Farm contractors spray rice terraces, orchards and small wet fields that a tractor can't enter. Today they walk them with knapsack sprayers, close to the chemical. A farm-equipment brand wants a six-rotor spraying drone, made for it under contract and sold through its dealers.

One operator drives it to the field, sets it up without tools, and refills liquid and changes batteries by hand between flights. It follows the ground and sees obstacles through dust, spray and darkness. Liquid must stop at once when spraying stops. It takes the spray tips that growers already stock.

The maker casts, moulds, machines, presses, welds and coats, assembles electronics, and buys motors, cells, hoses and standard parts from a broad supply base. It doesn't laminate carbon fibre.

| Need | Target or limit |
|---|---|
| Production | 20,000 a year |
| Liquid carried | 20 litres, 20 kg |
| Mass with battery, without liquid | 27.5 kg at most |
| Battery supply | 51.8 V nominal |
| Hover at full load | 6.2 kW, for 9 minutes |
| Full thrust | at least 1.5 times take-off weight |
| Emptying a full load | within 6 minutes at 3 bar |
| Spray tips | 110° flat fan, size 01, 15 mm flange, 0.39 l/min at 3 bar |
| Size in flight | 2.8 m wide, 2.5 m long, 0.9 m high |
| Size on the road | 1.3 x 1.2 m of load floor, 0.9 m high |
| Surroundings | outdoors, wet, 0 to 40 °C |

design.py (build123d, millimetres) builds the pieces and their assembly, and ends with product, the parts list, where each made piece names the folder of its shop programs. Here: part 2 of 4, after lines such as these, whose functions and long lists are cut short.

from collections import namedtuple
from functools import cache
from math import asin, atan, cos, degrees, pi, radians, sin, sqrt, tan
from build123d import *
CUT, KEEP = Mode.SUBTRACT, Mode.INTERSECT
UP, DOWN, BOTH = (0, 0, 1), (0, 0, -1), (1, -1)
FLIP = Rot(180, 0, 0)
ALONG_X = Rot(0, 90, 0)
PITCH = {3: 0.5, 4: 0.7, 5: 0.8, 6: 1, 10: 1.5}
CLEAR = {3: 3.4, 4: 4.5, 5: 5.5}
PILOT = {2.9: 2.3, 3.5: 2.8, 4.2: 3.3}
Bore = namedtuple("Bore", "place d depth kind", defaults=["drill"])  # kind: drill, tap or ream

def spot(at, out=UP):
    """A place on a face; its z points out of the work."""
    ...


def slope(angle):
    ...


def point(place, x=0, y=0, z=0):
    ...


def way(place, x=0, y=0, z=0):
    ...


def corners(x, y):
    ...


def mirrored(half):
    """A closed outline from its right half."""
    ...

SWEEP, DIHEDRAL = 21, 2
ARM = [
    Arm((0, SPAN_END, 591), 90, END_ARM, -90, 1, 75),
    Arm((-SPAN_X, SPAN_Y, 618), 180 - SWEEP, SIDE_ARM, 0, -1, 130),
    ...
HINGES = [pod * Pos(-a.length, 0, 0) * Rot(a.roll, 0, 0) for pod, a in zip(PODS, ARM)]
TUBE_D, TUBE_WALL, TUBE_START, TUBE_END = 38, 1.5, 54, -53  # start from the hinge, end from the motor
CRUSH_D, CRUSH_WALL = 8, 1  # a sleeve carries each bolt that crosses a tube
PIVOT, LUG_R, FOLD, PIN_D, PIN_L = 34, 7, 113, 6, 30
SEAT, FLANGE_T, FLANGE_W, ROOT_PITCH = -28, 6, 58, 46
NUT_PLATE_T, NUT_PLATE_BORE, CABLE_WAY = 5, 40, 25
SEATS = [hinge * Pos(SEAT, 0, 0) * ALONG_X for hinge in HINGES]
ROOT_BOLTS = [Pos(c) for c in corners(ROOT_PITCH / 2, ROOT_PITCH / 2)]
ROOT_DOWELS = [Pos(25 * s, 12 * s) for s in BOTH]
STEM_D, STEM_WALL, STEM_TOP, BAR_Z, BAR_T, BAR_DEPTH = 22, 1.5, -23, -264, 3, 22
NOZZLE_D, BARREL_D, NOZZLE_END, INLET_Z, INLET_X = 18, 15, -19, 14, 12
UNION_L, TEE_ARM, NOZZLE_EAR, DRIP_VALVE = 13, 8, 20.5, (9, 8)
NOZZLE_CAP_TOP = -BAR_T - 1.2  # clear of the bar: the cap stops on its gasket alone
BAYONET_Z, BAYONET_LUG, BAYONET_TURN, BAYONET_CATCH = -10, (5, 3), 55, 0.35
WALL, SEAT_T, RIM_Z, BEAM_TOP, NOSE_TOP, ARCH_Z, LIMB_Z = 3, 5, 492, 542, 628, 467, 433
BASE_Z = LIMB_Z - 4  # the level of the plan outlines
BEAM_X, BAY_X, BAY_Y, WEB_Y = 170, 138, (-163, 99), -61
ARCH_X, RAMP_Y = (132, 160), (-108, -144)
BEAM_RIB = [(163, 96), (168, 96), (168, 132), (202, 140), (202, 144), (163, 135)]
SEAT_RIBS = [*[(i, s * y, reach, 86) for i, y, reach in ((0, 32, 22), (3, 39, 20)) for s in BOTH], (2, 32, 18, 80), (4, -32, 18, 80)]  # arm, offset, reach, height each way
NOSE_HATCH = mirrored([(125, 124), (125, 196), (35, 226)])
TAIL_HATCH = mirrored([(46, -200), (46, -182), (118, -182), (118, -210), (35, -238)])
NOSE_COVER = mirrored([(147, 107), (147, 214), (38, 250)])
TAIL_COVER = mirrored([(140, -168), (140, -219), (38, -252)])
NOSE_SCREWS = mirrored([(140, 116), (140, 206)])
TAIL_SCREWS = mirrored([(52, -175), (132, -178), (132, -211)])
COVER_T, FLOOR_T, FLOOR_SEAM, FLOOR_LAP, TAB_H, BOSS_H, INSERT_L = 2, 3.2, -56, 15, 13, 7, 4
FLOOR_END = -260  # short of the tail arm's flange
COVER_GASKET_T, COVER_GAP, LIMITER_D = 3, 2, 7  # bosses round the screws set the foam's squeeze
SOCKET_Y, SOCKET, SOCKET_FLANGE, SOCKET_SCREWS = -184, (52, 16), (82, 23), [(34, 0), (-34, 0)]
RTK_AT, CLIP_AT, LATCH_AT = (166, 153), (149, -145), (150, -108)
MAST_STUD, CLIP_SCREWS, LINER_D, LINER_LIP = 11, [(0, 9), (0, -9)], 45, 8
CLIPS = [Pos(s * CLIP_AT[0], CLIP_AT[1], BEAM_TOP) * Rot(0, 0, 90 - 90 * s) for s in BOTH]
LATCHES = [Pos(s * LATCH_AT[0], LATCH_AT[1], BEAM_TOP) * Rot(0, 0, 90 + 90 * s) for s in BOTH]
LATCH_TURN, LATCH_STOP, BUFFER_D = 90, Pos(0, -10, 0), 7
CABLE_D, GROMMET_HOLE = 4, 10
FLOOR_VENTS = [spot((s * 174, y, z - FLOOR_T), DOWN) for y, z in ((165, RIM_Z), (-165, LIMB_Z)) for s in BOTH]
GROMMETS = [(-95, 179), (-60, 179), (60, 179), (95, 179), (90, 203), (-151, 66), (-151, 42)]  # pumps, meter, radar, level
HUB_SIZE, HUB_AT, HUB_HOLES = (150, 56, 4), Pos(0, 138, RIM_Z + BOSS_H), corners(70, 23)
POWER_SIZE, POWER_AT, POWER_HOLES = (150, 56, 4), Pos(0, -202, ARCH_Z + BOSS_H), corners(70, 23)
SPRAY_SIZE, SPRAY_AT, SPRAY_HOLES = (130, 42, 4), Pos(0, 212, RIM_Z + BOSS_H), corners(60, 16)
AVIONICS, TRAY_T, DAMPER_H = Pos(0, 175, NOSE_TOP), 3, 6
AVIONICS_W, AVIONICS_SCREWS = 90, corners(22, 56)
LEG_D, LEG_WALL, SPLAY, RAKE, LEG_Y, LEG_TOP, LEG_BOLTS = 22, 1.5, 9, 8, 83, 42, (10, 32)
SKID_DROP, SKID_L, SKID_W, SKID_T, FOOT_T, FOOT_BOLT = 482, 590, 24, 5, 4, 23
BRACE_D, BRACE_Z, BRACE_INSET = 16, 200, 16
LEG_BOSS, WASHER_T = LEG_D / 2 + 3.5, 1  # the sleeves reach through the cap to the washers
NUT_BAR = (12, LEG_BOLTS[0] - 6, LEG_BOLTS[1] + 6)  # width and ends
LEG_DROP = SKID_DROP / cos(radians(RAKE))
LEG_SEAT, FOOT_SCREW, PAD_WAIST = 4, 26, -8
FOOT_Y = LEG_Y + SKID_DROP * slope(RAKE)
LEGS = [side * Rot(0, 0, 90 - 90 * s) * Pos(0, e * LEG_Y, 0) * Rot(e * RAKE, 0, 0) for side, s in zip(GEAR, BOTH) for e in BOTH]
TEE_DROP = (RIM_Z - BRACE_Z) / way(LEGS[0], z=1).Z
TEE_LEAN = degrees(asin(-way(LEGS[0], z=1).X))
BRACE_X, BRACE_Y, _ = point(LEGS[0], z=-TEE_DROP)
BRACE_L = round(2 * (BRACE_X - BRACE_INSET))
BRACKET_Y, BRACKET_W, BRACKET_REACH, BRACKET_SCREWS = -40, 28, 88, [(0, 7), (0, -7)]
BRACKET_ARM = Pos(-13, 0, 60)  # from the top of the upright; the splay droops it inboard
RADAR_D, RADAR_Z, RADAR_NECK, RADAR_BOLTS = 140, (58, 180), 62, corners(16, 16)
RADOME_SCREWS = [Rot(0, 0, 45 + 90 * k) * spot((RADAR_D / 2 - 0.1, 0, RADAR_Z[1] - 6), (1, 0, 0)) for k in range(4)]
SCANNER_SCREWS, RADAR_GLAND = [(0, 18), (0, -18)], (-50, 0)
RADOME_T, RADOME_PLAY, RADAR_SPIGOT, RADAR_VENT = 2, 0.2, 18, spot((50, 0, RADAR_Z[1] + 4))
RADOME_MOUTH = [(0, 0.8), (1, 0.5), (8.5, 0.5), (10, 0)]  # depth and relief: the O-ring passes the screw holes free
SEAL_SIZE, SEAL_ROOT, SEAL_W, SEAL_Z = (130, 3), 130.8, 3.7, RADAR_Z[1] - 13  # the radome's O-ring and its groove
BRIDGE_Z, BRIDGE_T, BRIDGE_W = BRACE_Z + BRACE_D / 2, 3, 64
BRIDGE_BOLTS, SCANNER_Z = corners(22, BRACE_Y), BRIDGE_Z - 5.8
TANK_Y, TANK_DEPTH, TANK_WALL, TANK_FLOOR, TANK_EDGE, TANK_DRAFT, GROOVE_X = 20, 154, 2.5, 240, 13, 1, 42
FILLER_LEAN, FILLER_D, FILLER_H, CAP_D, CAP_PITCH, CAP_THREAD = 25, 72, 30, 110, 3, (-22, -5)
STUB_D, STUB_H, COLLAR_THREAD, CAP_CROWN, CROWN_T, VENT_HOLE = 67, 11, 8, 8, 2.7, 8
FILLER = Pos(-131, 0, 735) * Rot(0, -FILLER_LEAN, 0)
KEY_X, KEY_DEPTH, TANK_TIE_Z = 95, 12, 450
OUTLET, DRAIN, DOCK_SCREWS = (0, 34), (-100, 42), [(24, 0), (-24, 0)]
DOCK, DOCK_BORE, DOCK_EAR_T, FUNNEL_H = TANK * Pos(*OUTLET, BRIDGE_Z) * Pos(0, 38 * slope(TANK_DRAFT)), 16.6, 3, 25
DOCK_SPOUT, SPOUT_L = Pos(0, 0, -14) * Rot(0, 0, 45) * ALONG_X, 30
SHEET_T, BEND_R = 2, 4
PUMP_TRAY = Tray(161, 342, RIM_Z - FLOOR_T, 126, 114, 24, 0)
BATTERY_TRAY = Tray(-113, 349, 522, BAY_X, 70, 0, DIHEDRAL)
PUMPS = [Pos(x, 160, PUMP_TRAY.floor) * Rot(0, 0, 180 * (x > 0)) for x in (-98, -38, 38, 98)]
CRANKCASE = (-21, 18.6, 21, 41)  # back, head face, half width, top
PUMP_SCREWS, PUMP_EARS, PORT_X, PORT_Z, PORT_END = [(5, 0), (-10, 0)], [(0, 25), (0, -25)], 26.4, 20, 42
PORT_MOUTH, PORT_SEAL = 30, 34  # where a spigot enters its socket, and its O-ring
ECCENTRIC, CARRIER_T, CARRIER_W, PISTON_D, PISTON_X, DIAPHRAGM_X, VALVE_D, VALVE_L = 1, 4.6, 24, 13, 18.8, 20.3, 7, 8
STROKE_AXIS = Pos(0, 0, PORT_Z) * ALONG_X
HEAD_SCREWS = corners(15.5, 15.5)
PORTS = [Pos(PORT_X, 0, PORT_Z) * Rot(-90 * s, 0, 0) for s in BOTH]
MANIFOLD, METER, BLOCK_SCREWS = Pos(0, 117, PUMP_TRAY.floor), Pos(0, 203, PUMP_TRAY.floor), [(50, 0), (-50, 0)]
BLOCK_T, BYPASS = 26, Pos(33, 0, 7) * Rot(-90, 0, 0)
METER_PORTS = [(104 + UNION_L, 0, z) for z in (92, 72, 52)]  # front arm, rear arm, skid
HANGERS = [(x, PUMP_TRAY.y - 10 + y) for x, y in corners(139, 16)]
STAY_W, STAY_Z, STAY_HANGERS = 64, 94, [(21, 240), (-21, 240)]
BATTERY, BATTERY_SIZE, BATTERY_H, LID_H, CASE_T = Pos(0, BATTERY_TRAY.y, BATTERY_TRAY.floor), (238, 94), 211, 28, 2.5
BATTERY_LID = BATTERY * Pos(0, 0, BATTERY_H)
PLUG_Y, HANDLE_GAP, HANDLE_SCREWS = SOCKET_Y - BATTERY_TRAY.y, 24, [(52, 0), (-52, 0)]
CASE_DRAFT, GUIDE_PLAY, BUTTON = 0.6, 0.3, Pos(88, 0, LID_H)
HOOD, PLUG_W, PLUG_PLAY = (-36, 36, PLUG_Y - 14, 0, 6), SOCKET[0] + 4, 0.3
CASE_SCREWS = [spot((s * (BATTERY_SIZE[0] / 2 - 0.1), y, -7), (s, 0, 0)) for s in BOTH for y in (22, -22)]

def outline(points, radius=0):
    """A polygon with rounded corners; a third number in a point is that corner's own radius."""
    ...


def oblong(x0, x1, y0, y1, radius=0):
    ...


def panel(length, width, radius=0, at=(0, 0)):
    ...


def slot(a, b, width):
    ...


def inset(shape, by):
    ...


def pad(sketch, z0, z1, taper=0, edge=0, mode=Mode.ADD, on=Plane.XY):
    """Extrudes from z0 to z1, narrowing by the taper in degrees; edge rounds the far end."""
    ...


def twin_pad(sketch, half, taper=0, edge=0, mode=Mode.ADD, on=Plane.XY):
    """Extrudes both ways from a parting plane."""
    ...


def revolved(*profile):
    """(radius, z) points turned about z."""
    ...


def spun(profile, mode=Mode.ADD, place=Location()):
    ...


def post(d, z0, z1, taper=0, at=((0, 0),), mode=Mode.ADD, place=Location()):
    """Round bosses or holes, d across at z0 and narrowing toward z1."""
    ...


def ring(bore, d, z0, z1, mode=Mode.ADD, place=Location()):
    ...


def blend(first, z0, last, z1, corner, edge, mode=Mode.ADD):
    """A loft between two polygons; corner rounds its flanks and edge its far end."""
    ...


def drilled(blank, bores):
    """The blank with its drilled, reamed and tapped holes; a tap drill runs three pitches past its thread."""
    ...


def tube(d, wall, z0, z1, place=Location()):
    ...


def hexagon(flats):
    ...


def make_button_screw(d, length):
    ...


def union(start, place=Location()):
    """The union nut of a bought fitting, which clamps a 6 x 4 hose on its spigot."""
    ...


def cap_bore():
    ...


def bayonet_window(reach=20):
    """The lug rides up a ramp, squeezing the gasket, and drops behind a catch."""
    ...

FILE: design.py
def make_nozzle_cap():
    """Quick cap: pushed on, and turned home."""
    seat = NOZZLE_END - 3.6
    with BuildPart() as part:
        spun([(0, NOZZLE_CAP_TOP), (11.2, NOZZLE_CAP_TOP), (10.6, seat - 2.5, 2), (0, seat - 2.5)])
        with PolarLocations(13, 6):  # finger wings
            pad(panel(7, 3, 1.2), NOZZLE_CAP_TOP, seat, 1)
        add([cap_bore(), bayonet_window(), Rot(0, 0, 180) * bayonet_window()], mode=CUT)
        pad(Rot(0, 0, -BAYONET_TURN) * panel(BAYONET_LUG[0] + 0.5, NOZZLE_D + 0.5, 0.8), NOZZLE_CAP_TOP, BAYONET_Z - 1, 0.6, mode=CUT)
    return part.part


def make_spray_tip():
    """110 degree flat fan, size 01, with the usual 15 mm flange."""
    with BuildPart() as part:
        spun([(2, 2), (7.5, 2), (7.5, 0), (5.3, 0), (5.3, -10, 2), (0.4, -10), (0.4, -7), (2, -5)])
        twin_pad(outline([(-1, -10), (0, -7.5), (1, -10)]), 6, mode=CUT, on=Plane.YZ)
    return part.part


def make_tip_gasket():
    with BuildPart() as part:
        ring(6, 15, 0, 2)
        ring(6, 7.5, 2, 20)  # its strainer
    return part.part


def make_hose_tee():
    with BuildPart() as part:
        spun([(0, -12), (5, -12), (5, 0), (8, 0), (8, 3), (5, 4), (5, INLET_Z + 5), (0, INLET_Z + 5)])
        for turn in (ALONG_X, Rot(0, -90, 0), Location()):
            post(8, 0, TEE_ARM, place=Pos(0, 0, INLET_Z) * turn)
            union(TEE_ARM, Pos(0, 0, INLET_Z) * turn)
        post(3.2, -12, INLET_Z + TEE_ARM + UNION_L, mode=CUT)
        post(3, -TEE_ARM - UNION_L, TEE_ARM + UNION_L, mode=CUT, place=Pos(0, 0, INLET_Z) * ALONG_X)
    return part.part


def make_bleed_valve():
    with BuildPart() as part:
        spun([(0, -13), (5, -13), (5, -BAR_T), (8.5, -BAR_T), (8.5, -16), (12.5, -18), (12.5, -29, 3), (0, -29)])
    return part.part


# ================================================================ centre frame
def box_plan(side, end, *waist):
    """Plan of the nose or tail box: three walls square to its arms, leaning by their dihedral."""
    def foot(seat):
        out = way(seat, z=1)
        out = Vector(out.X, out.Y, 0).normalized()
        return seat.position + out * (seat.position.Z - BASE_Z) * slope(DIHEDRAL), out

    (middle, out), (tip, ahead) = foot(SEATS[side]), foot(SEATS[end])
    along = Vector(-out.Y, out.X, 0) * ahead.Y * 40
    return mirrored([*waist, *[(p.X, p.Y) for p in (middle - along, middle + along)], (42, tip.Y)])


NOSE_PLAN, TAIL_PLAN = box_plan(5, 0, (186, 95)), box_plan(4, 3, (150, -100))


def on_wall(plan, k, share, z):
    """A place on the outside of wall k of a box."""
    a, b = Vector(plan[k]), Vector(plan[k + 1])
    out = Vector(b.Y - a.Y, a.X - b.X, 0).normalized() * (1 if plan is NOSE_PLAN else -1)
    at = a + (b - a) * share - out * (z - BASE_Z) * slope(DIHEDRAL) + Vector(0, 0, z)
    return Plane(at, (-out.Y, out.X, 0), out + Vector(0, 0, slope(DIHEDRAL))).location


def on_beam(s, y, z):
    return Plane((s * (BEAM_X - (z - RIM_Z) * slope(SPLAY)), y, z), (0, s, 0), (s, 0, slope(SPLAY))).location


def on_strap(tray, s, y, z):
    """A place on the inner face of a tray's upright."""
    return Pos(s * (tray.half + (z - RIM_Z) * slope(tray.lean)), y, z) * Rot(0, s * (tray.lean - 90), 0) * Pos(0, 0, SHEET_T)


NOSE_TABS = [*[on_wall(NOSE_PLAN, k, share, RIM_Z + 7) for k, share in ((1, 0.5), (2, 0.85), (4, 0.15), (5, 0.5))], *[on_beam(s, FLOOR_SEAM + 22, RIM_Z + 7) for s in BOTH]]
TAIL_TABS = [*[on_wall(TAIL_PLAN, k, share, ARCH_Z + 7) for k, share in ((2, 0.42), (2, 0.85), (4, 0.15), (4, 0.58))], *[on_beam(s, FLOOR_SEAM - 8, RIM_Z + 7) for s in BOTH]]
CAMERA = on_wall(NOSE_PLAN, 3, 0.5, 514)
HEADLAMPS = [on_wall(NOSE_PLAN, k, 0.5, 545) for k in (2, 4)]
MASTS = [Pos(x, y, NOSE_TOP) for x, y in mirrored([RTK_AT])]
PANEL_HOLES = [CAMERA, *HEADLAMPS, *MASTS]
STRAP_BOLTS = [on_strap(BATTERY_TRAY, s, BATTERY_TRAY.y + y, 512) for s in BOTH for y in (8, -22)]
DECK_SCREWS = [*[(3, (x, y, NOSE_TOP)) for x, y in NOSE_SCREWS], *[(3, point(AVIONICS, x, y)) for x, y in AVIONICS_SCREWS],
               *[(3, (x, y, BEAM_TOP)) for x, y in TAIL_SCREWS], *[(4, (x, SOCKET_Y, BEAM_TOP)) for x, _ in SOCKET_SCREWS],
               *[(4, point(clip, x, y)) for clip in CLIPS for x, y in CLIP_SCREWS], *[(5, latch.position) for latch in LATCHES]]
DECK_BORES = [*[Bore(spot(at), d, BOSS_H + 2.5 * PITCH[d], "tap") for d, at in DECK_SCREWS], *[Bore(latch * LATCH_STOP, 3, 5, "ream") for latch in LATCHES]]
# Tie mounts: inside the side beams, under the floor, and on the battery tray.
TIE_MOUNT_H = 4
TIE_MOUNTS = [*[on_strap(BATTERY_TRAY, s, y, z) * Pos(0, 0, -SHEET_T - WALL) * FLIP for s, z in ((1, 513), (-1, 527)) for y in (-45, 30)],
              *[Pos(s * x, 16, RIM_Z - FLOOR_T) * FLIP for x in (144.5, 162) for s in BOTH],
              *[on_strap(BATTERY_TRAY, s, BATTERY_TRAY.y, 420) * Pos(0, 0, -SHEET_T) * FLIP for s in BOTH]]
STRAP_BORES = [Bore(bolt * Pos(0, 0, -SHEET_T), 4, 2 * WALL + 2, "tap") for bolt in STRAP_BOLTS]
FRAME_BORES = [*[Bore(seat, CABLE_WAY, SEAT_T + 1) for seat in SEATS],
               *[Bore(seat * bolt, CLEAR[5], SEAT_T + 1) for seat in SEATS for bolt in ROOT_BOLTS],
               *[Bore(seat * dowel, 3, 3, "ream") for seat in SEATS for dowel in ROOT_DOWELS],
               *[Bore(leg * spot((-LEG_D / 2, 0, z), (1, 0, 0)), CLEAR[5], WALL + 1.5) for leg in LEGS for z in LEG_BOLTS],
               *[Bore(tab, 3.2, WALL + 1) for tab in NOSE_TABS + TAIL_TABS],
               *[Bore(place, 12.2, WALL + 1) for place in PANEL_HOLES], *STRAP_BORES, *DECK_BORES]


@cache
def under_frame(drop=0):
    """All that lies below the frame's rim, or drop below it: level along nose and beams, arched over the tail."""
    slant = drop * 0.55
    with BuildPart() as part:
        twin_pad(outline([(-400, 380), (-400, LIMB_Z - drop), (RAMP_Y[1] + slant, LIMB_Z - drop), (RAMP_Y[0] + slant, RIM_Z - drop), (400, RIM_Z - drop), (400, 380)]), 300, on=Plane.YZ)
        pad(outline(mirrored([(ARCH_X[1] - slant, LIMB_Z - drop), (ARCH_X[0] - slant, ARCH_Z - drop)])), 0, 400, on=Plane.XZ)
    return part.part


def bay_plan(z, wall=0):
    grow = (z - RIM_Z) * slope(DIHEDRAL) + wall
    return oblong(-BAY_X - grow, BAY_X + grow, BAY_Y[0] - grow, BAY_Y[1] + grow, 8 + grow)


@cache
def frame_body(wall=0):
    """The skin, or with a wall the room within it: nose box, tail box and two side beams round the bay."""
    with BuildPart() as part:
        pad(inset(outline(TAIL_PLAN, 12), wall), BASE_Z, BEAM_TOP - wall, DIHEDRAL, 4 - wall)
        for s in BOTH:
            pad(outline([(s * (152 - 1.35 * wall), BEAM_TOP + 12), (s * (212 - 1.35 * wall), BEAM_TOP - 52), (s * 220, BEAM_TOP + 12)]), 60, 300, mode=CUT, on=Plane.XZ)
        x = BEAM_X - wall / cos(radians(SPLAY))
        half = [(x + 50 * slope(SPLAY), RIM_Z - 50, 0), (x - (BEAM_TOP - wall - RIM_Z) * slope(SPLAY), BEAM_TOP - wall, 4.5 - wall)]
        pad(outline([*half, *[(-p[0], *p[1:]) for p in half[::-1]]]), -120, 140, on=Plane.XZ)
        pad(inset(outline(NOSE_PLAN, 12), wall), BASE_Z, NOSE_TOP - wall, DIHEDRAL, 6 - wall)
        pad(bay_plan(NOSE_TOP + 2, wall), NOSE_TOP + 2, BASE_Z - 2, DIHEDRAL, mode=CUT)
    return part.part


def frame_ribs():
    """They carry each beam's outer wall on into the nose, and flank the hinge seats; the wall is thicker behind seats and straps"""
    with BuildPart() as part:
        for s in BOTH:
            pad(outline([(s * x, y) for x, y in BEAM_RIB]), NOSE_TOP, RIM_Z - 1, 0.5)
        for i, offset, reach, drop in SEAT_RIBS:
            across = Plane(Pos(SEATS[i].position) * Rot(0, 0, ARM[i].heading) * Pos(0, offset, 0))
            pad(oblong(-reach, 5, -2.6, 2.6), drop, -drop, 0.5, on=across)
        for seat, arm in zip(SEATS, ARM):
            pad(outline([(-90, -48), (42, -44), (42, 44), (-90, 48)]), -1, -SEAT_T, on=Plane(seat * Rot(0, 0, -arm.roll)))
        for bore in STRAP_BORES:
            pad(outline([(-6, -5), (40, -7), (40, 7), (-6, 5)]), -1, -2 * WALL, on=Plane(bore.place * Rot(0, 0, 180 * (bore.place.position.X < 0))))
        add(frame_body(WALL / 2), mode=KEEP)
    return part.part


def bay_guides():
    """Ribs with sloping tops lead the battery onto its socket, and a key lets the tank in one way round only"""
    x, y = (size / 2 - (BATTERY_LID.position.Z - ARCH_Z) * slope(CASE_DRAFT) + GUIDE_PLAY for size in BATTERY_SIZE)
    steps = [(ARCH_Z - 1, 0, 0), (BEAM_TOP - 15, 0.9, 0.8), (BEAM_TOP - 5, 3.2, 1)]  # level, set-back of the guiding face, and of the others
    key = TANK_Y + TANK_DEPTH / 2 - KEY_DEPTH + 2
    with BuildPart() as part:
        for s, t in corners(1, 1):
            loft([Pos(0, BATTERY_TRAY.y, z) * oblong(s * (83 + lean), s * (87 - lean), t * (y + back), t * (y + 5 + 2 * lean)) for z, back, lean in steps], ruled=True)
            loft([Pos(0, BATTERY_TRAY.y, z) * oblong(s * (x + back), s * (x + 5.5 - lean), t * (y - 10 + lean), t * (y + 5 + 2 * lean)) for z, back, lean in steps], ruled=True)
        pad(outline([(KEY_X - 3.5, key, 2), (KEY_X + 3.5, key, 2), (KEY_X + 3.5, key + 13.5), (KEY_X - 3.5, key + 13.5)]), RIM_Z, BEAM_TOP - 20, 1)
    return part.part


@cache
def frame_casting():
    with BuildPart() as part:
        add(frame_body())
        for s in BOTH:  # blends from the beams into the nose
            pad(outline([(92, BEAM_TOP - 1), (92, BEAM_TOP), (100, BEAM_TOP + 7), (101, BEAM_TOP - 1)]), s * (BAY_X + 3), s * 159, on=Plane.YZ)
        for leg in LEGS:  # saddles
            pad(outline([(-12.5, -12.2), (-8.4, -7.3), (-8.4, 7.3), (-12.5, 12.2)]), -5, LEG_TOP - 1, on=Plane(leg))
            post(LEG_D, -6, LEG_TOP, mode=CUT, place=leg)
        add(frame_body(WALL), mode=CUT)
        add([frame_ribs(), bay_guides()])
        add(under_frame(), mode=CUT)
        pad(outline([(WEB_Y - 2.4, RIM_Z), (WEB_Y + 2.4, RIM_Z), (WEB_Y + 1.4, BEAM_TOP - 4), (WEB_Y - 1.4, BEAM_TOP - 4)]), -BAY_X - 2.5, BAY_X + 2.5, on=Plane.YZ)  # web
        add([bore.place * revolved((0, -1), (bore.d + 1, -1), (bore.d + 0.5, -BOSS_H), (0, -BOSS_H)) for bore in DECK_BORES])
        pad(outline(NOSE_HATCH, 8), NOSE_TOP + 1, NOSE_TOP - WALL - 1, 5, mode=CUT)
        for opening in (outline(TAIL_HATCH, 5), panel(SOCKET[0] + 1.2, SOCKET[1] + 1.2, 3, (0, SOCKET_Y))):
            pad(opening, BEAM_TOP + 1, BEAM_TOP - WALL - 1, 5, mode=CUT)
    return part.part


def make_centre_frame():
    return drilled(frame_casting(), FRAME_BORES)


def floor_bores(tabs, boards):
    return [*[Bore(tab * Pos(0, 0, -WALL), 3, 7.5, "tap") for tab in tabs], *[Bore(place * Pos(x, y, 0), 3, 5.5, "tap") for place, holes in boards for x, y in holes]]


def floor(y0, y1, tabs, boards):
    """Bonded to the frame's rims with epoxy, it closes and seals the box; tabs stand inside the walls and bosses carry the boards"""
    with BuildPart() as part:
        add(under_frame())
        add(under_frame(FLOOR_T), mode=CUT)
        add(frame_body(), mode=KEEP)
        pad(oblong(-300, 300, y0, y1), BASE_Z, BEAM_TOP, mode=KEEP)
        for tab in tabs:
            side = Plane(tab.position, (way(tab, z=1).X, way(tab, z=1).Y, 0), -way(tab, x=1))
            lean, wall = way(tab, z=1).Z / way(tab, y=1).Z, WALL / way(tab, y=1).Z
            top = -wall - (TAB_H - 7) * lean
            twin_pad(outline([(-wall + 8 * lean, -8), (top, TAB_H - 7), (top - 4.4, TAB_H - 7), (top - 4.8, -8)]), 7, on=side)
            for s in BOTH:
                pad(outline([(s * 7, -7), (s * 8, -7), (s * 8, 8), (s * 5, 8)]), -10, 0, mode=CUT, on=Plane(tab.position, way(tab, x=1), side.x_dir))
        for place, holes in boards:
            post(7, -BOSS_H, 0, 3, holes, place=place)
        for vent in FLOOR_VENTS:
            post(4, 0, -FLOOR_T, 6, mode=CUT, place=vent)
    return part.part


NOSE_BOARDS, TAIL_BOARDS = [(HUB_AT, HUB_HOLES), (SPRAY_AT, SPRAY_HOLES)], [(POWER_AT, POWER_HOLES)]
NOSE_FLOOR_BORES = [*floor_bores(NOSE_TABS, NOSE_BOARDS), *[Bore(spot((x, y, RIM_Z - FLOOR_T), DOWN), 4, 9.2, "tap") for x, y in HANGERS + STAY_HANGERS],
                    *[Bore(spot((x, y, RIM_Z - FLOOR_T), DOWN), GROMMET_HOLE, FLOOR_T + 1) for x, y in GROMMETS]]
TAIL_FLOOR_BORES = floor_bores(TAIL_TABS, TAIL_BOARDS)


@cache
def nose_floor_casting():
    with BuildPart() as part:
        add(floor(FLOOR_SEAM + 0.1, 300, NOSE_TABS, NOSE_BOARDS))
        post(9, RIM_Z, RIM_Z + 11, 2.5, HANGERS + STAY_HANGERS)
        for s in BOTH:  # tongues, lapped under the tail floor and bonded to it
            pad(panel(BEAM_X - BAY_X - 2, 2 * FLOOR_LAP, 3, (s * (BEAM_X + BAY_X) / 2, FLOOR_SEAM)), RIM_Z - FLOOR_T, RIM_Z - 2 * FLOOR_T, 5)
    return part.part


def make_nose_floor():
    return drilled(nose_floor_casting(), NOSE_FLOOR_BORES)


@cache
def tail_floor_casting():
    return floor(FLOOR_END, FLOOR_SEAM - 0.1, TAIL_TABS, TAIL_BOARDS)


def make_tail_floor():
    return drilled(tail_floor_casting(), TAIL_FLOOR_BORES)


def cover_screws(screws, z):
    post(LIMITER_D, z, z - COVER_GAP, 2, screws)
    post(CLEAR[3] + 0.4, z - COVER_GAP, z + COVER_T, 1, screws, CUT)


def gasket(rim, openings, screws):
    """Closed-cell foam, self-adhesive"""
    with BuildPart() as part:
        pad(outline(rim, 6), 0, COVER_GASKET_T)
        for opening in openings:
            pad(opening, 0, COVER_GASKET_T, mode=CUT)
        post(LIMITER_D + 0.4, 0, COVER_GASKET_T, at=screws, mode=CUT)
    return part.part


NOSE_DOME = mirrored([(134, 109), (134, 214), (38, 247)])


def make_nose_cover():
    foot, crown, z = outline(NOSE_DOME), outline(mirrored([(70, 113), (70, 226), (31, 239)])), NOSE_TOP + COVER_GAP
    with BuildPart() as part:
        pad(outline(NOSE_COVER, 6), z, z + COVER_T, 3)
        blend(foot, z, crown, NOSE_TOP + 38, 12, 7)
        blend(inset(foot, COVER_T + 1), z, inset(crown, 1.4), NOSE_TOP + 38 - COVER_T, 10, 5, CUT)
        cover_screws(NOSE_SCREWS, z)
    return part.part


def make_nose_gasket():
    return gasket(NOSE_COVER, [outline(mirrored([(131, 112), (131, 211), (37, 243)]), 10)], NOSE_SCREWS)


def make_tail_cover():
    foot, z = outline(mirrored([(122, -198), (122, -221), (36, -249)])), BEAM_TOP + COVER_GAP
    with BuildPart() as part:
        pad(outline(TAIL_COVER, 6), z, z + COVER_T, 3)
        blend(foot, z, inset(foot, 8), z + 10, 5, 3)
        blend(inset(foot, 2.6), z, inset(foot, 9), z + 10 - COVER_T, 3, 1, CUT)
        pad(panel(SOCKET_FLANGE[0] + 2, SOCKET_FLANGE[1] + 21, 3, (0, SOCKET_Y + 10)), z, z + COVER_T, mode=CUT)
        cover_screws(TAIL_SCREWS, z)
    return part.part


def make_tail_gasket():
    """It lies under the cover and under the battery socket's flange."""
    return gasket(TAIL_COVER, [outline(TAIL_HATCH, 5), panel(*SOCKET, 3, (0, SOCKET_Y))], TAIL_SCREWS + [(x, SOCKET_Y) for x, _ in SOCKET_SCREWS])


def make_tie_mount():
    with BuildPart() as part:
        pad(panel(12, 12, 1), 0, 1.2)
        pad(panel(4, 9), 0, TIE_MOUNT_H)
        pad(panel(6, 5), 1.2, TIE_MOUNT_H - 1.2, mode=CUT)
    return part.part


NUT_PLATE_BORES = [Bore(bolt * Pos(0, 0, NUT_PLATE_T), 5, NUT_PLATE_T + 2, "tap") for bolt in ROOT_BOLTS]


def nut_plate_blank():
    with BuildPart() as part:
        pad(panel(FLANGE_W - 2, FLANGE_W - 2, 5), 0, NUT_PLATE_T)
        post(NUT_PLATE_BORE, 0, NUT_PLATE_T, mode=CUT)
    return part.part


def make_nut_plate():
    return drilled(nut_plate_blank(), NUT_PLATE_BORES)


CLIP_BORES = [Bore(spot((x, y, 0), DOWN), CLEAR[4], 4.5) for x, y in CLIP_SCREWS]


def folded_tube():
    """Where a folded front arm crosses its cradle: x and z."""
    folded = CLIPS[0].inverse() * HINGES[5] * Pos(0, PIVOT, 0) * Rot(0, 0, FOLD) * Pos(0, -PIVOT, 0)
    x, _, z = point(folded, x=-folded.position.Y / way(folded, x=1).Y)
    return round(x, 1), round(z, 1)


@cache
def arm_clip_moulding():
    x, z = folded_tube()
    with BuildPart() as part:
        for s in BOTH:
            post(LINER_D + 7, 0, s * 11, 1, [(x, z)], place=Plane.XZ.location)
        twin_pad(outline([(-5, 1), (14, 1), (x - 4, z - 25), (x - 6, z + 24.5), (x - 40, z + 2), (-5, 9)]), 2, 2, on=Plane.XZ)
        twin_pad(outline([(7, 0.5), (12, 0.5), (x - 3, z - 25.2), (x - 6, z - 23.6), (7, 3.6)]), 13, 1, on=Plane.XZ)
        twin_pad(oblong(-7, 11, 0, 4), 15, 0.5, on=Plane.XZ)
        for s in BOTH:
            post(LINER_D + 0.3, s * 12, 0, 0.6, [(x, z)], CUT, Plane.XZ.location)
            pad(oblong(x + LINER_LIP - 2, x + 40, z - 40, z + 40), s * 12, 0, 1, mode=CUT, on=Plane.XZ)
    return part.part


def make_cradle_liner():
    """Its lips reach past the middle of the tube and keep the arm folded; their flared ends lead it in"""
    throat = sqrt(TUBE_D**2 / 4 - LINER_LIP**2)
    with BuildPart() as part:
        ring(TUBE_D, LINER_D, -8, 8)
        pad(oblong(LINER_LIP, 30, -30, 30), -8, 8, mode=CUT)
        for s in BOTH:
            pad(outline([(LINER_LIP + x, s * (throat + y)) for x, y in ((0, 0), (6, 4), (5, 6), (-1, 3.5))]), -8, 8)
    return part.part


def make_arm_clip():
    return drilled(arm_clip_moulding(), CLIP_BORES)


# ================================================================ landing gear
LEG_BORES = [*[Bore(spot((s * LEG_D / 2, 0, z), (s, 0, 0)), d, 3) for z in LEG_BOLTS for s, d in zip(BOTH, (CRUSH_D + 0.1, 5.2))],
             *[Bore(spot((LEG_D / 2, 0, z), (1, 0, 0)), PILOT[4.2], 3) for z in (-TEE_DROP, FOOT_SCREW - LEG_DROP)]]


def make_leg():
    return drilled(tube(LEG_D, LEG_WALL, LEG_SEAT - LEG_DROP, LEG_TOP), LEG_BORES)


NUT_BAR_BORES = [Bore(spot((NUT_PLATE_T / 2, 0, z), (1, 0, 0)), 5, NUT_PLATE_T + 2, "tap") for z in LEG_BOLTS]


def make_nut_bar():
    with BuildPart() as part:
        pad(panel(NUT_PLATE_T, NUT_BAR[0]), *NUT_BAR[1:])
    return drilled(part.part, NUT_BAR_BORES)


def hood(r):
    """Section of a leg cap: round over the leg, and open toward the frame."""
    with BuildSketch() as sketch:
        Circle(r)
        add(outline([(0, r), (-10.5, r + 0.3), (-10.5, -r - 0.3), (0, -r)]))
        add(oblong(-30, -10.5, -30, 30), mode=CUT)
    return sketch.sketch


def make_leg_cap():
    with BuildPart() as part:
        pad(hood(LEG_D / 2 + 3), -1, LEG_TOP + 5)
        pad(hood(LEG_D / 2), -1, LEG_TOP + 0.2, mode=CUT)
        twin_pad(outline([(-11, 0), (15, 1), (15, LEG_TOP + 3), (-11, LEG_TOP + 4)]), 20, mode=KEEP, on=Plane.XZ)
        with BuildPart(mode=CUT):
            pad(hood(LEG_D / 2), LEG_TOP, LEG_TOP + 2)
            twin_pad(outline([(-11, 0), (12, 0), (12, LEG_TOP + 0.2), (-11, LEG_TOP + 1)]), 20, mode=KEEP, on=Plane.XZ)
        for z in LEG_BOLTS:
            post(13, LEG_D / 2 + 0.5, LEG_BOSS, 5, place=Pos(0, 0, z) * ALONG_X)
            post(CRUSH_D + 0.4, LEG_BOSS, 9, 1, mode=CUT, place=Pos(0, 0, z) * ALONG_X)
    return part.part


TEE_LEG = spot((0, 0, 0), (sin(radians(TEE_LEAN)), cos(radians(TEE_LEAN)), 0))
TEE_BORES = [Bore(Rot(0, 0, -TEE_LEAN) * spot((-14, 0, 0), (-1, 0, 0)), 5, 4)]
TEE_SOCKET = (BRACE_D + 0.5, 39, 5, 0.5)  # bore at the mouth, mouth, far end, draft


def tee_seat():
    """For the leg; relieved above and below, where its two slides meet."""
    with BuildPart() as part:
        post(LEG_D + 0.2, -16, 16, place=TEE_LEG)
        twin_pad(panel(5.5, 30), LEG_D / 2 + 0.2)
    return part.part


@cache
def brace_tee_moulding():
    with BuildPart() as part:
        spun([(0, -15), (14, -14), (14, 14), (0, 15)], place=TEE_LEG)
        spun([(0, 0), (11, 0), (11, 38), (0, 39)], place=ALONG_X)
        add(tee_seat(), mode=CUT)
        post(*TEE_SOCKET, mode=CUT, place=ALONG_X)
    return part.part


def make_brace_tee():
    return drilled(brace_tee_moulding(), TEE_BORES)


BRACE_BORES = [Bore(spot((x, 0, s * BRACE_D / 2), (0, 0, s)), d, 4) for x, _ in BRIDGE_BOLTS[:2] for s, d in zip(BOTH, (CRUSH_D + 0.1, 4.3))]


def make_brace():
    return drilled(tube(BRACE_D, LEG_WALL, -BRACE_L / 2, BRACE_L / 2, ALONG_X), BRACE_BORES)


SOLE = Rot(-RAKE, 0, 0)  # the skid's top face, seen from a foot
FOOT_BORES = [*[Bore(SOLE * Pos(0, s * FOOT_BOLT, 0) * FLIP, CLEAR[4], FOOT_T + 1) for s in BOTH],
              *[Bore(spot((s * 14.2, 0, FOOT_SCREW), (s, 0, 0)), 4.5, 4) for s in BOTH]]


@cache
def foot_moulding():
    with BuildPart() as part:
        post(29.5, -5, 42, 1)
        pad(panel(80, 80), 0, -20, mode=CUT, on=Plane(SOLE))
        pad(slot((0, FOOT_BOLT - 5), (0, 5 - FOOT_BOLT), SKID_W + 2), 0, FOOT_T, RAKE + 2, on=Plane(SOLE))
        post(LEG_D + 0.9, 42, LEG_SEAT, 0.5, mode=CUT)
        post(6, LEG_SEAT, -3, 1, mode=CUT)  # drain
    return part.part


def make_foot():
    return drilled(foot_moulding(), FOOT_BORES)


SKID_BORES = [*[Bore(spot((0, s * FOOT_Y + y, 0)), CLEAR[4], SKID_T + 1) for s in BOTH for y in (FOOT_BOLT, 0, -FOOT_BOLT)],
              *[Bore(spot((0, BRACKET_Y + y, 0)), CLEAR[4], SKID_T + 1) for _, y in BRACKET_SCREWS]]


def skid_blank():
    with BuildPart() as part:
        pad(panel(SKID_W, SKID_L, 6), -SKID_T, 0)
        for s in BOTH:
            pad(slot((0, s * 64), (0, s * 112), 7), -SKID_T, 0, mode=CUT)
    return part.part


def make_skid():
    return drilled(skid_blank(), SKID_BORES)


SKID_ENDS = [Pos(0, s * SKID_L / 2, -SKID_T / 2) * Rot(0, 0, 90 - 90 * s) * Rot(-90, 0, 0) for s in BOTH]  # z outward, y down

def make_skid_pad():
    with BuildPart() as part:
        pad(panel(36, 24, 9), PAD_WAIST, 16, 6, 5)
        pad(panel(36, 24, 9), PAD_WAIST, -44, 5, 2)
        pad(panel(SKID_W, SKID_T), -44, 0, mode=CUT)
    return part.part


def make_skid_heel():
    with BuildPart() as part:
        pad(panel(SKID_W + 4, SKID_T + 4, 2), -24, 2, 1, 1)
        pad(oblong(-6, 6, 3, 13, 3), -24, -16, 3, 1)
        pad(panel(SKID_W, SKID_T), -24, 0, mode=CUT)
    return part.part


def strip(path, width, thickness=SHEET_T):
    """Sheet bent along a centre line in the xz plane."""
    with BuildPart() as part:
        with BuildSketch(Plane.XZ):
            with BuildLine() as line:
                FilletPolyline(*path, radius=BEND_R + thickness / 2)
            trace(line.wire(), thickness)
        extrude(amount=width / 2, both=True)
    return part.part


BRACKET_PATH = [(10, BAR_T / 2), (BRACKET_ARM.position.X, BAR_T / 2), *[(p.X, p.Z) for p in (point(BRACKET_ARM), point(BRACKET_ARM, BRACKET_REACH + 15))]]
BRACKET_BORES = [Bore(BRACKET_ARM * Pos(BRACKET_REACH, 0, BAR_T / 2), NOZZLE_D + 0.3, 4), Bore(BRACKET_ARM * Pos(BRACKET_REACH - NOZZLE_EAR, 0, BAR_T / 2), 3.2, 4),
                 *[Bore(spot((x, y, BAR_T)), CLEAR[4], 4) for x, y in BRACKET_SCREWS]]


def make_nozzle_bracket():
    return drilled(strip(BRACKET_PATH, BRACKET_W, BAR_T), BRACKET_BORES)


# ================================================================ radar
def make_radar_bridge():
    with BuildPart() as part:
        pad(panel(BRIDGE_W, 2 * BRACE_Y + 20, 8), 0, BRIDGE_T)
        for y in (-72, 98):
            pad(panel(36, 70 if y < 0 else 30, 8, (0, y)), 0, BRIDGE_T, mode=CUT)
        post(CLEAR[4], 0, BRIDGE_T, at=BRIDGE_BOLTS + RADAR_BOLTS + [(x, DOCK.position.Y) for x, _ in DOCK_SCREWS], mode=CUT)
        post(DOCK_BORE + 3.4, 0, BRIDGE_T, at=[(0, DOCK.position.Y)], mode=CUT)
    return part.part


RADAR_BASE_BORES = [*[Bore(spot((x, y, BRIDGE_Z)), 4, 7, "tap") for x, y in RADAR_BOLTS],
                    *[Bore(spot((x, y, BRIDGE_Z)), 3, 7, "tap") for x, y in SCANNER_SCREWS],
                    *[Bore(place * Pos(0, 0, -1.7), 3, 5.2, "tap") for place in RADOME_SCREWS],
                    Bore(spot((*RADAR_GLAND, RADAR_Z[1] + 4)), 10, 9.5, "tap"), Bore(RADAR_VENT, 4, 4)]


def radome_bore(depth, play=0):
    """(radius, z) from the radome's rim down to that depth; with play, the spigot that enters it."""
    return [(RADAR_D / 2 - RADOME_T - d * slope(1) + relief - play, RADAR_Z[1] - d) for d, relief in (*RADOME_MOUTH, (depth, 0))]


@cache
def radar_base_casting():
    r, z, neck = RADAR_D / 2, RADAR_Z[1], RADAR_NECK / 2
    with BuildPart() as part:
        spun([(0, BRIDGE_Z), (neck - 1.5, BRIDGE_Z, 2), (neck, z + 4, 3), (r - 0.3, z + 4, 2), (r, z), *radome_bore(RADAR_SPIGOT, RADOME_PLAY), (r - 6.2, z - RADAR_SPIGOT),
              (r - 7, z + 1, 1.5), (neck - 2.3, z + 1, 4), (neck - 3.8, SCANNER_Z, 1.5), (0, SCANNER_Z)])
        post(17, z + 2, z - 2, 5, [RADAR_GLAND])
        post(7, z + 2, z - 9.5, 2, [tuple(point(place, z=-7.2))[:2] for place in RADOME_SCREWS])  # they keep the screw holes blind
    return part.part


def make_radar_base():
    with BuildPart() as part:
        add(drilled(radar_base_casting(), RADAR_BASE_BORES))
        ring(SEAL_ROOT, RADAR_D, SEAL_Z - SEAL_W / 2, SEAL_Z + SEAL_W / 2, CUT)
    return part.part


RADOME_BORES = [Bore(place, CLEAR[3], 3) for place in RADOME_SCREWS]


def radome_moulding():
    r, (z0, z1) = RADAR_D / 2, RADAR_Z
    *mouth, corner = radome_bore(z1 - z0 - RADOME_T)
    with BuildPart() as part:
        spun([(0, z0), (r - 2.1, z0, 7), (r, z1), *mouth, (*corner, 5), (0, z0 + RADOME_T)])
    return part.part


def make_radome():
    return drilled(radome_moulding(), RADOME_BORES)


def make_scanner_drive():
    """Motor, angle sensor and rotary power link of the radar"""
    top = SCANNER_Z
    with BuildPart() as part:
        spun([(0, top), (23, top), (23, top - 3), (13, top - 3), (13, top - 40), (4, top - 40), (4, top - 10), (0, top - 10)])
        post(CLEAR[3], top, top - 3, at=SCANNER_SCREWS, mode=CUT)
    return part.part


def make_scanner_antenna():
    top = SCANNER_Z - 10
    with BuildPart() as part:
        post(7.94, top, top - 32)
        post(30, top - 30.5, top - 42)
        pad(panel(112, 12, 3), top - 40, RADAR_Z[0] + 12)
    return part.part


def make_cable_gland():
    with BuildPart() as part:
        pad(hexagon(13), 0, 3)
        spun([(0, -6), (5, -6), (5, 3), (6.5, 3), (6.5, 15, 3), (0, 15)])
        post(4.2, -6, 15, mode=CUT)
    return part.part


# ================================================================ tank
def tank_body(wall=0):
    """The skin, or with a wall the room within it. The shoulders rest on the side beams."""
    side = [(136, TANK_FLOOR, 22), (136, 345, 20), (131, 361, 8), (131, 455, 8), (136, 471, 20), (136, BEAM_TOP, 3), (173, BEAM_TOP, 18)]
    front = outline([*side, (173, 743, 40), (-102, 745, 60), (-173, 706, 20), *[(-x, z, r) for x, z, r in side[::-1]]])
    flank = [(5, -6, 8), (14, 0.2, 14), (26, 0.2, 0), (26, 12, 0)]
    groove = outline([*flank, *[(-x, y, r) for x, y, r in flank[::-1]]])  # stiffens the flat walls
    flank = [(5, -KEY_DEPTH, 4), (9, 0.2, 6), (20, 0.2, 0), (20, 12, 0)]
    keyway = outline([*flank, *[(-x, y, r) for x, y, r in flank[::-1]]])  # in the front only
    weld, face = TANK_WALL - 1.04 * wall, TANK_DEPTH / 2 + 0.2 - wall
    tie = [(0, weld), (8 + 0.85 * wall, weld, 4 + wall), (19 + 0.85 * wall, face, 8 - wall), (32, face), (32, face + 5), (0, face + 5)]
    with BuildPart() as part:
        twin_pad(inset(front, wall), TANK_DEPTH / 2 - wall, TANK_DRAFT, TANK_EDGE - wall, on=Plane.XZ)
        with BuildLine(Plane.XZ) as grip:
            FilletPolyline((-66, 729), (-46, 778), (120, 778), (132, 727), radius=16)
        sweep(Plane(grip.wire() @ 0, z_dir=grip.wire() % 0) * panel(21 - 2 * wall, 21 - 2 * wall, 8 - wall), grip.wire())
        for root in (Pos(-58, 0, 745), Pos(127, 0, 743)):  # the handle flares into the top
            spun([(0, -12), (25 - 1.4 * wall, -6), (0, 19 - 1.4 * wall)], place=root)
        for x, y in corners(GROOVE_X, TANK_DEPTH / 2):
            pad(Pos(x, y) * Rot(0, 0, 180 * (y < 0)) * inset(groove, -wall), TANK_FLOOR - 5, 780, mode=CUT)
        pad(Pos(KEY_X, TANK_DEPTH / 2) * inset(keyway, -wall), TANK_FLOOR - 5, 780, mode=CUT)
        for s in BOTH:  # front and back are welded together in the mould, so that the full tank doesn't swell in its bay
            spun(tie, CUT, spot((0, 0, TANK_TIE_Z), (0, s, 0)))
        spun([(0, -30), (52 - wall, -30), (44 - 0.7 * wall, -wall), (STUB_D / 2 - wall, -wall, 1.3 * wall), (STUB_D / 2 - wall, STUB_H + wall), (0, STUB_H + wall)], place=FILLER)
    return part.part


TANK_PORTS = [Pos(x, 0, TANK_FLOOR) * Rot(TANK_DRAFT, 0, 0) * Pos(0, y, 0) for x, y in (OUTLET, DRAIN)]
TANK_BORES = [Bore(port * FLIP, 20, 5) for port in TANK_PORTS]


def make_tank():
    with BuildPart() as part:
        add(tank_body())
        add(tank_body(TANK_WALL), mode=CUT)
    return drilled(part.part, TANK_BORES)


def make_filler_collar(lean=0):
    """Spin-welded onto the tank's blown neck."""
    r, seat = FILLER_D / 2, STUB_D / 2
    with BuildPart() as part:
        spun([(seat + 0.1, 0), (45, 0), (44.9, 3), (r + lean, 3), (r, FILLER_H - 1), (r - 1, FILLER_H), (r - 4.4, FILLER_H), (r - 4.1, STUB_H + 1), (seat, STUB_H + 0.5)])
    return part.part


def make_tank_cap(bore=FILLER_D, lean=0):
    """z = 0 on the gasket."""
    with BuildPart() as part:
        r, neck = CAP_D / 2 - 2, FILLER_D / 2
        low = CAP_THREAD[0]
        spun([(VENT_HOLE / 2, CAP_CROWN), (24, CAP_CROWN, 6), (31, 3, 3), (r - 1, 3, 4), (r, low), (r - 2.2, low), (r - 3.4, 0, 1.5), (neck + 2.6, 0), (neck + 2.1, low), (bore / 2 + lean, low),
              (bore / 2 - lean, 0), (29.5, 0), (23.2, CAP_CROWN - CROWN_T, 3), (VENT_HOLE / 2, CAP_CROWN - CROWN_T)])
        pad(panel(20, 3.6, 1.5, (39, 0)), 2, CAP_CROWN + 7, 1.5, 1)  # thumb tab
        with PolarLocations(r, 8):  # grip lugs
            pad(panel(5, 12, 1.8), low, 2, 1)
    return part.part


def make_cap_gasket():
    return tube(FILLER_D + 0.1, 5.3, -2, 0)


def make_outlet_valve():
    """Opens as the tank settles into its dock"""
    with BuildPart() as part:
        spun([(5, 5), (10, 5), (10, 0), (15, 0), (15, -3), (8, -3), (8, -41), (6, -44), (5, -44)])
    return part.part


def make_drain_plug():
    with BuildPart() as part:
        spun([(0, 4), (10, 4), (10, 0), (17, 0), (17, -8), (13, -10), (11, -36, 3), (0, -36)])
    return part.part


def make_tank_dock():
    """It hangs under the bridge."""
    r = DOCK_BORE / 2
    with BuildPart() as part:
        pad(slot(*DOCK_SCREWS, 12), 0, -DOCK_EAR_T)
        post(26, 0, -21)
        post(9, 0, SPOUT_L, place=DOCK_SPOUT)
        spun([(0, -18), (r, -18), (r, -2), (r + 1.7, 0), (0, 0)], CUT)
        post(6.5, 0, SPOUT_L, mode=CUT, place=DOCK_SPOUT)
        post(CLEAR[4], 0, -DOCK_EAR_T, at=DOCK_SCREWS, mode=CUT)
    return part.part


def make_dock_funnel():
    """It gathers the tank's valve from 27 mm off the dock's axis."""
    r = DOCK_BORE / 2 + 0.4
    with BuildPart() as part:
        spun([(0, 0), (r + 3.5, 0), (r + 3.5 + FUNNEL_H - 2, FUNNEL_H - 2), (r + 3.6 + FUNNEL_H - 2, FUNNEL_H), (0, FUNNEL_H)])
        post(9, FUNNEL_H - 5, 0, 1, DOCK_SCREWS)
        spun([(0, 0), (r, 0), (r, 1), (r + FUNNEL_H - 0.7, FUNNEL_H), (0, FUNNEL_H)], CUT)
        post(PILOT[4.2] + 0.1, 0, 12, 0.5, DOCK_SCREWS, CUT)
    return part.part


# ================================================================ pumps
def tray_path(tray):
    x, low, high = tray.half - SHEET_T / 2, tray.floor - SHEET_T / 2, tray.top - SHEET_T / 2
    half = [(x, low), (x, high), (x + tray.flange, high)] if tray.flange else [(x + (z - RIM_Z) * slope(tray.lean), z) for z in (low, tray.top)]
    return [*[(-x, z) for x, z in half[::-1]], *half]


def under_tray(places, holes):
    return [place * Pos(x, y, -SHEET_T) * FLIP for place in places for x, y in holes]


UNDER_PUMPS, UNDER_BLOCKS = under_tray(PUMPS, PUMP_SCREWS), under_tray((MANIFOLD, METER), BLOCK_SCREWS)
HANGER_SCREWS = under_tray([Pos(0, 0, PUMP_TRAY.top)], HANGERS)
PUMP_TRAY_BORES = [Bore(Pos(0, -PUMP_TRAY.y, 0) * place, d, 3) for d, places in ((CLEAR[4], UNDER_PUMPS + UNDER_BLOCKS + HANGER_SCREWS), (14, [MANIFOLD])) for place in places]
LEVEL_SENSOR = Pos(-10, BATTERY_TRAY.y + 25, BATTERY_TRAY.floor - SHEET_T)
BATTERY_TRAY_BORES = [Bore(Pos(0, -BATTERY_TRAY.y, 0) * place, CLEAR[4], 3) for place in STRAP_BOLTS]
# windows: place, length along the strip, width
PUMP_WINDOWS = [(on_strap(PUMP_TRAY, s, 12, 412), 80, 74) for s in BOTH]
BATTERY_WINDOWS = [*[(on_strap(BATTERY_TRAY, s, y, 425), 120, 18) for s in BOTH for y in (15, -15)],
                   *[(Pos(x, 0, BATTERY_TRAY.floor), 70, 36) for x in (75, -75)]]


def bent_tray(tray, bores, windows):
    with BuildPart() as part:
        add(strip(tray_path(tray), tray.width))
        for place, length, width in windows:
            twin_pad(panel(length, width, 5), SHEET_T + 1, mode=CUT, on=Plane(place))
    return drilled(part.part, bores)


def make_pump_tray():
    return bent_tray(PUMP_TRAY, PUMP_TRAY_BORES, PUMP_WINDOWS)


STAY, STAY_Y = Rot(0, 0, 90), METER.position.Y + (BLOCK_T + SHEET_T) / 2
STAY_PATH = [(STAY_Y, PUMP_TRAY.floor + STAY_Z - 9), *[(y, PUMP_TRAY.top - SHEET_T / 2) for y in (STAY_Y, STAY_HANGERS[0][1] + 8)]]
STAY_SCREWS = [*[METER * spot((x, BLOCK_T / 2 + SHEET_T, STAY_Z), (0, 1, 0)) for x, _ in STAY_HANGERS], *under_tray([Pos(0, 0, PUMP_TRAY.top)], STAY_HANGERS)]
STAY_BORES = [Bore(STAY.inverse() * place, CLEAR[4], 3) for place in STAY_SCREWS]


def make_pump_stay():
    """A shear web from the flow meter up to the floor: the pumps can't sway sideways on their tray"""
    return drilled(strip(STAY_PATH, STAY_W), STAY_BORES)


def make_battery_tray():
    return bent_tray(BATTERY_TRAY, BATTERY_TRAY_BORES, BATTERY_WINDOWS)


PUMP_CASE_BORES = [Bore(STROKE_AXIS * Pos(x, y, CRANKCASE[1]), 4, INSERT_L + 1) for x, y in HEAD_SCREWS]


def carrier_guide():
    """The slot that guides the carrier, and room for piston and diaphragm on the suction stroke."""
    face = CRANKCASE[1]
    with BuildPart() as part:
        pad(panel(CARRIER_T + 0.5, CARRIER_W + 0.5), face, face - 4.5, 1, on=Plane(STROKE_AXIS))
        spun([(0, face), (12, face), (8, face - 1.3), (7.9, face - 4.5), (0, face - 4.5)], place=STROKE_AXIS)
    return part.part


@cache
def pump_case_moulding():
    back, face, half, top = CRANKCASE
    rail, side = CARRIER_W / 2 + 0.7, half - 2.2
    room = [(back + 2.2, side, 1.8), (-3, side), (-3, rail), (-1.6, rail), (-1.6, side), (face - 3.6, side, 0.8)]
    with BuildPart() as part:
        pad(oblong(back, face + 6, -half, half, 4), top, 0, 1)
        pad(oblong(face, face + 9, -30, 30), 0, top, mode=CUT)
        pad(slot(*PUMP_EARS, 7), top, top - 8, 2)
        pad(outline([*room, *[(x, -y, *r) for x, y, *r in room[::-1]]]), top, 2.3, 1, mode=CUT)  # two rails guide the carrier's flanks
        post(7.4, 2, PORT_Z - 2.9, 1, PUMP_SCREWS)  # the carrier runs over these bosses
        post(PILOT[3.5] + 0.1, 0, 14, 0.5, PUMP_SCREWS, CUT)
        post(PILOT[2.9], top, top - 8, at=PUMP_EARS, mode=CUT)
        add(carrier_guide(), mode=CUT)
    return part.part


def make_pump_case():
    return drilled(pump_case_moulding(), PUMP_CASE_BORES)


CARRIER_CORE = (2.3, PISTON_X, 11.5, 0.5)  # cored for the tap drill: size at the mouth, mouth, far end, draft
CARRIER_BORES = [Bore(STROKE_AXIS * Pos(0, 0, PISTON_X), 3, 6.8, "tap")]


@cache
def pump_carrier_moulding():
    """A Scotch yoke: the bearing on the eccentric runs in its slot, and its piston backs the diaphragm."""
    level, w = Plane.XY.offset(PORT_Z), CARRIER_W / 2
    with BuildPart() as part:
        spun([(0, 11.3), (3.5, 11.6), (3.5, PISTON_X - 2.2), (PISTON_D / 2, PISTON_X - 1.6), (PISTON_D / 2, PISTON_X + 1), (0, PISTON_X + 1)], place=STROKE_AXIS)
        twin_pad(oblong(0, PISTON_X, -w, w), w, 0.6, mode=KEEP, on=level)
        twin_pad(outline([(-11.5, -w, 7), (PISTON_X - 1.2, -w, 0), (PISTON_X - 1.2, w, 0), (-11.5, w, 7)]), CARRIER_T / 2, 1, on=level)
        twin_pad(slot((0, -ECCENTRIC - 0.4), (0, ECCENTRIC + 0.4), 16.2), CARRIER_T / 2, mode=CUT, on=level)
        post(*CARRIER_CORE, mode=CUT, place=STROKE_AXIS)
    return part.part


def make_pump_carrier():
    return drilled(pump_carrier_moulding(), CARRIER_BORES)


def diaphragm_stud():
    return Pos(0, 0, PISTON_X - DIAPHRAGM_X) * make_button_screw(3, 6)


def make_diaphragm():
    """Vulcanised onto its stud's head, so that no hole goes through it. The pump's head squeezes the rim from 4 to 3.4 mm."""
    hub = DIAPHRAGM_X - PISTON_X
    half = [(0, hub), (PISTON_D / 2, hub), (7.5, 0.6), (13, 0.6), (13.2, 2), (16.55, 2)]
    with BuildPart() as part:
        spun([*half, (16.65, 0), *[(r, -z) for r, z in half[::-1]]])
        add(diaphragm_stud(), mode=CUT)
    return part.part


def port_bore():
    """From the chamber out to the check valve's seat."""
    seat = PORT_END - VALVE_L
    return [(0, 10), (2.1, 10), (2.3, seat), (VALVE_D / 2, seat), (VALVE_D / 2, PORT_END), (0, PORT_END)]


def make_pump_head():
    face, inner = CRANKCASE[1], 2 * DIAPHRAGM_X - CRANKCASE[1]
    with BuildPart() as part:
        pad(panel(39, 39, 4), PORT_X, inner, 1, on=Plane(STROKE_AXIS))
        post(37, inner, face, 1, place=STROKE_AXIS)
        post(7.4, inner, face, 1, HEAD_SCREWS, place=STROKE_AXIS)
        for port in PORTS:
            spun([(0, 0), (4, 0), (4, 24), (5, 26), (5, PORT_END - 0.5), (4.5, PORT_END), (0, PORT_END)], place=port)
            spun(port_bore(), CUT, port)
        spun([(0, face), (16.6, face), (16.5, inner), (12, inner), (9, inner + 1.3), (0, inner + 1.3)], CUT, STROKE_AXIS)
        pad(slot((0, -10), (0, 10), 5), inner, PORT_X + 1, 1, mode=CUT, on=Plane(STROKE_AXIS))
        post(3.3, PORT_X, face, 0.5, HEAD_SCREWS, CUT, STROKE_AXIS)
    return part.part


def make_check_valve():
    """Both of a pump's valves open toward the flow meter."""
    return tube(VALVE_D + 0.08, 1.6, PORT_END - VALVE_L, PORT_END)


def make_pump_motor():
    back, face, half, top = CRANKCASE
    with BuildPart() as part:
        pad(oblong(back, face, -half, half, 4), top, top + 2)
        pad(slot(*PUMP_EARS, 8), top, top + 2)
        post(36, top, top + 30)
        post(8, top, top + 30, mode=CUT)
        post(3.2, top, top + 2, at=PUMP_EARS, mode=CUT)
    return part.part


def make_pump_rotor():
    under = CRANKCASE[3] + 30.5
    with BuildPart() as part:
        spun([(0, PORT_Z + 2.5), (3.97, PORT_Z + 2.5), (3.97, under), (18, under), (18, under + 22, 3), (0, under + 22)])
        post(5, PORT_Z - 2.5, PORT_Z + 2.5, at=[(0, ECCENTRIC)])
        with PolarLocations(11, 5):
            post(7, under + 22, under + 19, mode=CUT)
    return part.part


def make_eccentric_bearing():
    return tube(16, 5.5, 0, 5)


def pump_sockets(block, side):
    """For each pump: a 10 mm port with the groove of a 10 x 1.5 O-ring, whose shoulder keeps the check valve in, and a 6 mm port for the relief valve."""
    floor, middle = PORT_END + 0.3, PORT_MOUTH + BLOCK_T - 7
    groove = [(5.1, PORT_SEAL - 1), (6.2, PORT_SEAL - 1), (6.2, PORT_SEAL + 1), (5.1, PORT_SEAL + 1)]
    for pump in PUMPS:
        main, bypass = (spot((block.inverse() * pump * place).position, (0, side, 0)) for place in (PORTS[0], BYPASS))
        spun([(0, PORT_MOUTH), (5.1, PORT_MOUTH), *groove, (5.1, floor), (2.5, floor), (2.5, middle), (0, middle)], CUT, main)
        spun([(0, PORT_MOUTH), (3, PORT_MOUTH), (3, floor), (2, floor), (2, middle + 2), (0, middle + 2)], CUT, bypass)
        across = main.position - bypass.position
        post(3.5, 0, across.length, mode=CUT, place=spot(point(bypass, z=middle), across))


def make_relief_valve():
    """Over 4 bar it lets a pump's delivery back into the manifold"""
    with BuildPart() as part:
        post(6, -PORT_END, PORT_END)
        post(9, 0.2 - PORT_MOUTH, PORT_MOUTH - 0.2)
        post(3.5, -PORT_END, PORT_END, mode=CUT)
    return part.part


def make_manifold():
    with BuildPart() as part:
        pad(panel(180, BLOCK_T, 4), 0, 30)
        post(9, 0, -20)
        post(8, -80, 80, mode=CUT, place=Pos(0, -6, PORT_Z) * ALONG_X)
        post(6.5, -20, 0.5, mode=CUT)
        post(5.5, 0, PORT_Z + 1, mode=CUT, place=spot((0, 0, 0), (0, -6, PORT_Z)))
        pump_sockets(MANIFOLD, -1)
        post(4, 0, 9, at=BLOCK_SCREWS, mode=CUT)
    return part.part


def make_flow_meter():
    """Four measuring channels; the rear ones also feed the skid nozzles."""
    with BuildPart() as part:
        pad(panel(208, BLOCK_T, 6), 0, 104, edge=4)
        for s in BOTH:
            for x, _, z in METER_PORTS:
                union(x - UNION_L, Pos(0, 0, z) * Rot(0, 90 * s, 0))
        pump_sockets(METER, 1)
        for pump, ports in zip(PUMPS, (METER_PORTS[1:], METER_PORTS[:1], METER_PORTS[:1], METER_PORTS[1:])):
            x = point(pump, PORT_X).X
            post(6, PORT_Z - 4, PORT_Z + 12, at=[(x, 6)], mode=CUT)
            pad(slot((x, 0), (x, 6), 6.4), PORT_Z + 10, ports[0][2] + 3, mode=CUT)
            for end, _, z in ports:
                post(3, abs(x), end, mode=CUT, place=Pos(0, 0, z) * Rot(0, 90 if x > 0 else -90, 0))
        post(4, 0, 9, at=BLOCK_SCREWS, mode=CUT)
        post(4, -BLOCK_T / 2, 9 - BLOCK_T / 2, 0, [(x, STAY_Z) for x, _ in STAY_HANGERS], CUT, Plane.XZ.location)
    return part.part


def make_level_sensor():
    """Reads the liquid through the tank's rear wall."""
    with BuildPart() as part:
        twin_pad(outline([(-10, 0), (29, 0), (29, -58, 4), (17, -58, 4), (13, -8), (-10, -8)]), 13, on=Plane.YZ)
    return part.part


# ================================================================ battery
CASE_BORES = [Bore(Pos(0, 0, BATTERY_H) * place, 3.2, 4) for place in CASE_SCREWS]


@cache
def battery_case_moulding():
    length, width = BATTERY_SIZE
    with BuildPart() as part:
        pad(panel(length, width, 9), BATTERY_H, 0, CASE_DRAFT, 4)
        for y in (30, -30):  # guide ribs, which run on the tray's straps
            pad(panel(2 * BAY_X - 5, 3.6, at=(0, y)), BATTERY_H, 120, CASE_DRAFT)
        pad(oblong(*HOOD), BATTERY_H, BATTERY_H - CASE_T, 3)  # a shelf shuts the lid's hood round the plug
        fillet(part.edges().sort_by_distance((0, -width / 2, BATTERY_H - CASE_T))[0], CASE_T / 2)
        pad(inset(panel(PLUG_W, SOCKET[1], 3, (0, PLUG_Y)), -PLUG_PLAY), BATTERY_H - CASE_T, BATTERY_H, -3, mode=CUT)
        post(9.4, 0, -7, 26, corners(105, 13))  # cones, which draw the pack into the corners of the tray's windows
        pad(panel(length - 2 * CASE_T, width - 2 * CASE_T, 9 - CASE_T), BATTERY_H, CASE_T, CASE_DRAFT, 1.5, CUT)
        post(6, CASE_T, -3, 20, corners(105, 13), CUT)
    return part.part


def make_battery_case():
    return drilled(battery_case_moulding(), CASE_BORES)


LID_BORES = [Bore(place * Pos(0, 0, -CASE_T), 4, INSERT_L + 1) for place in CASE_SCREWS]
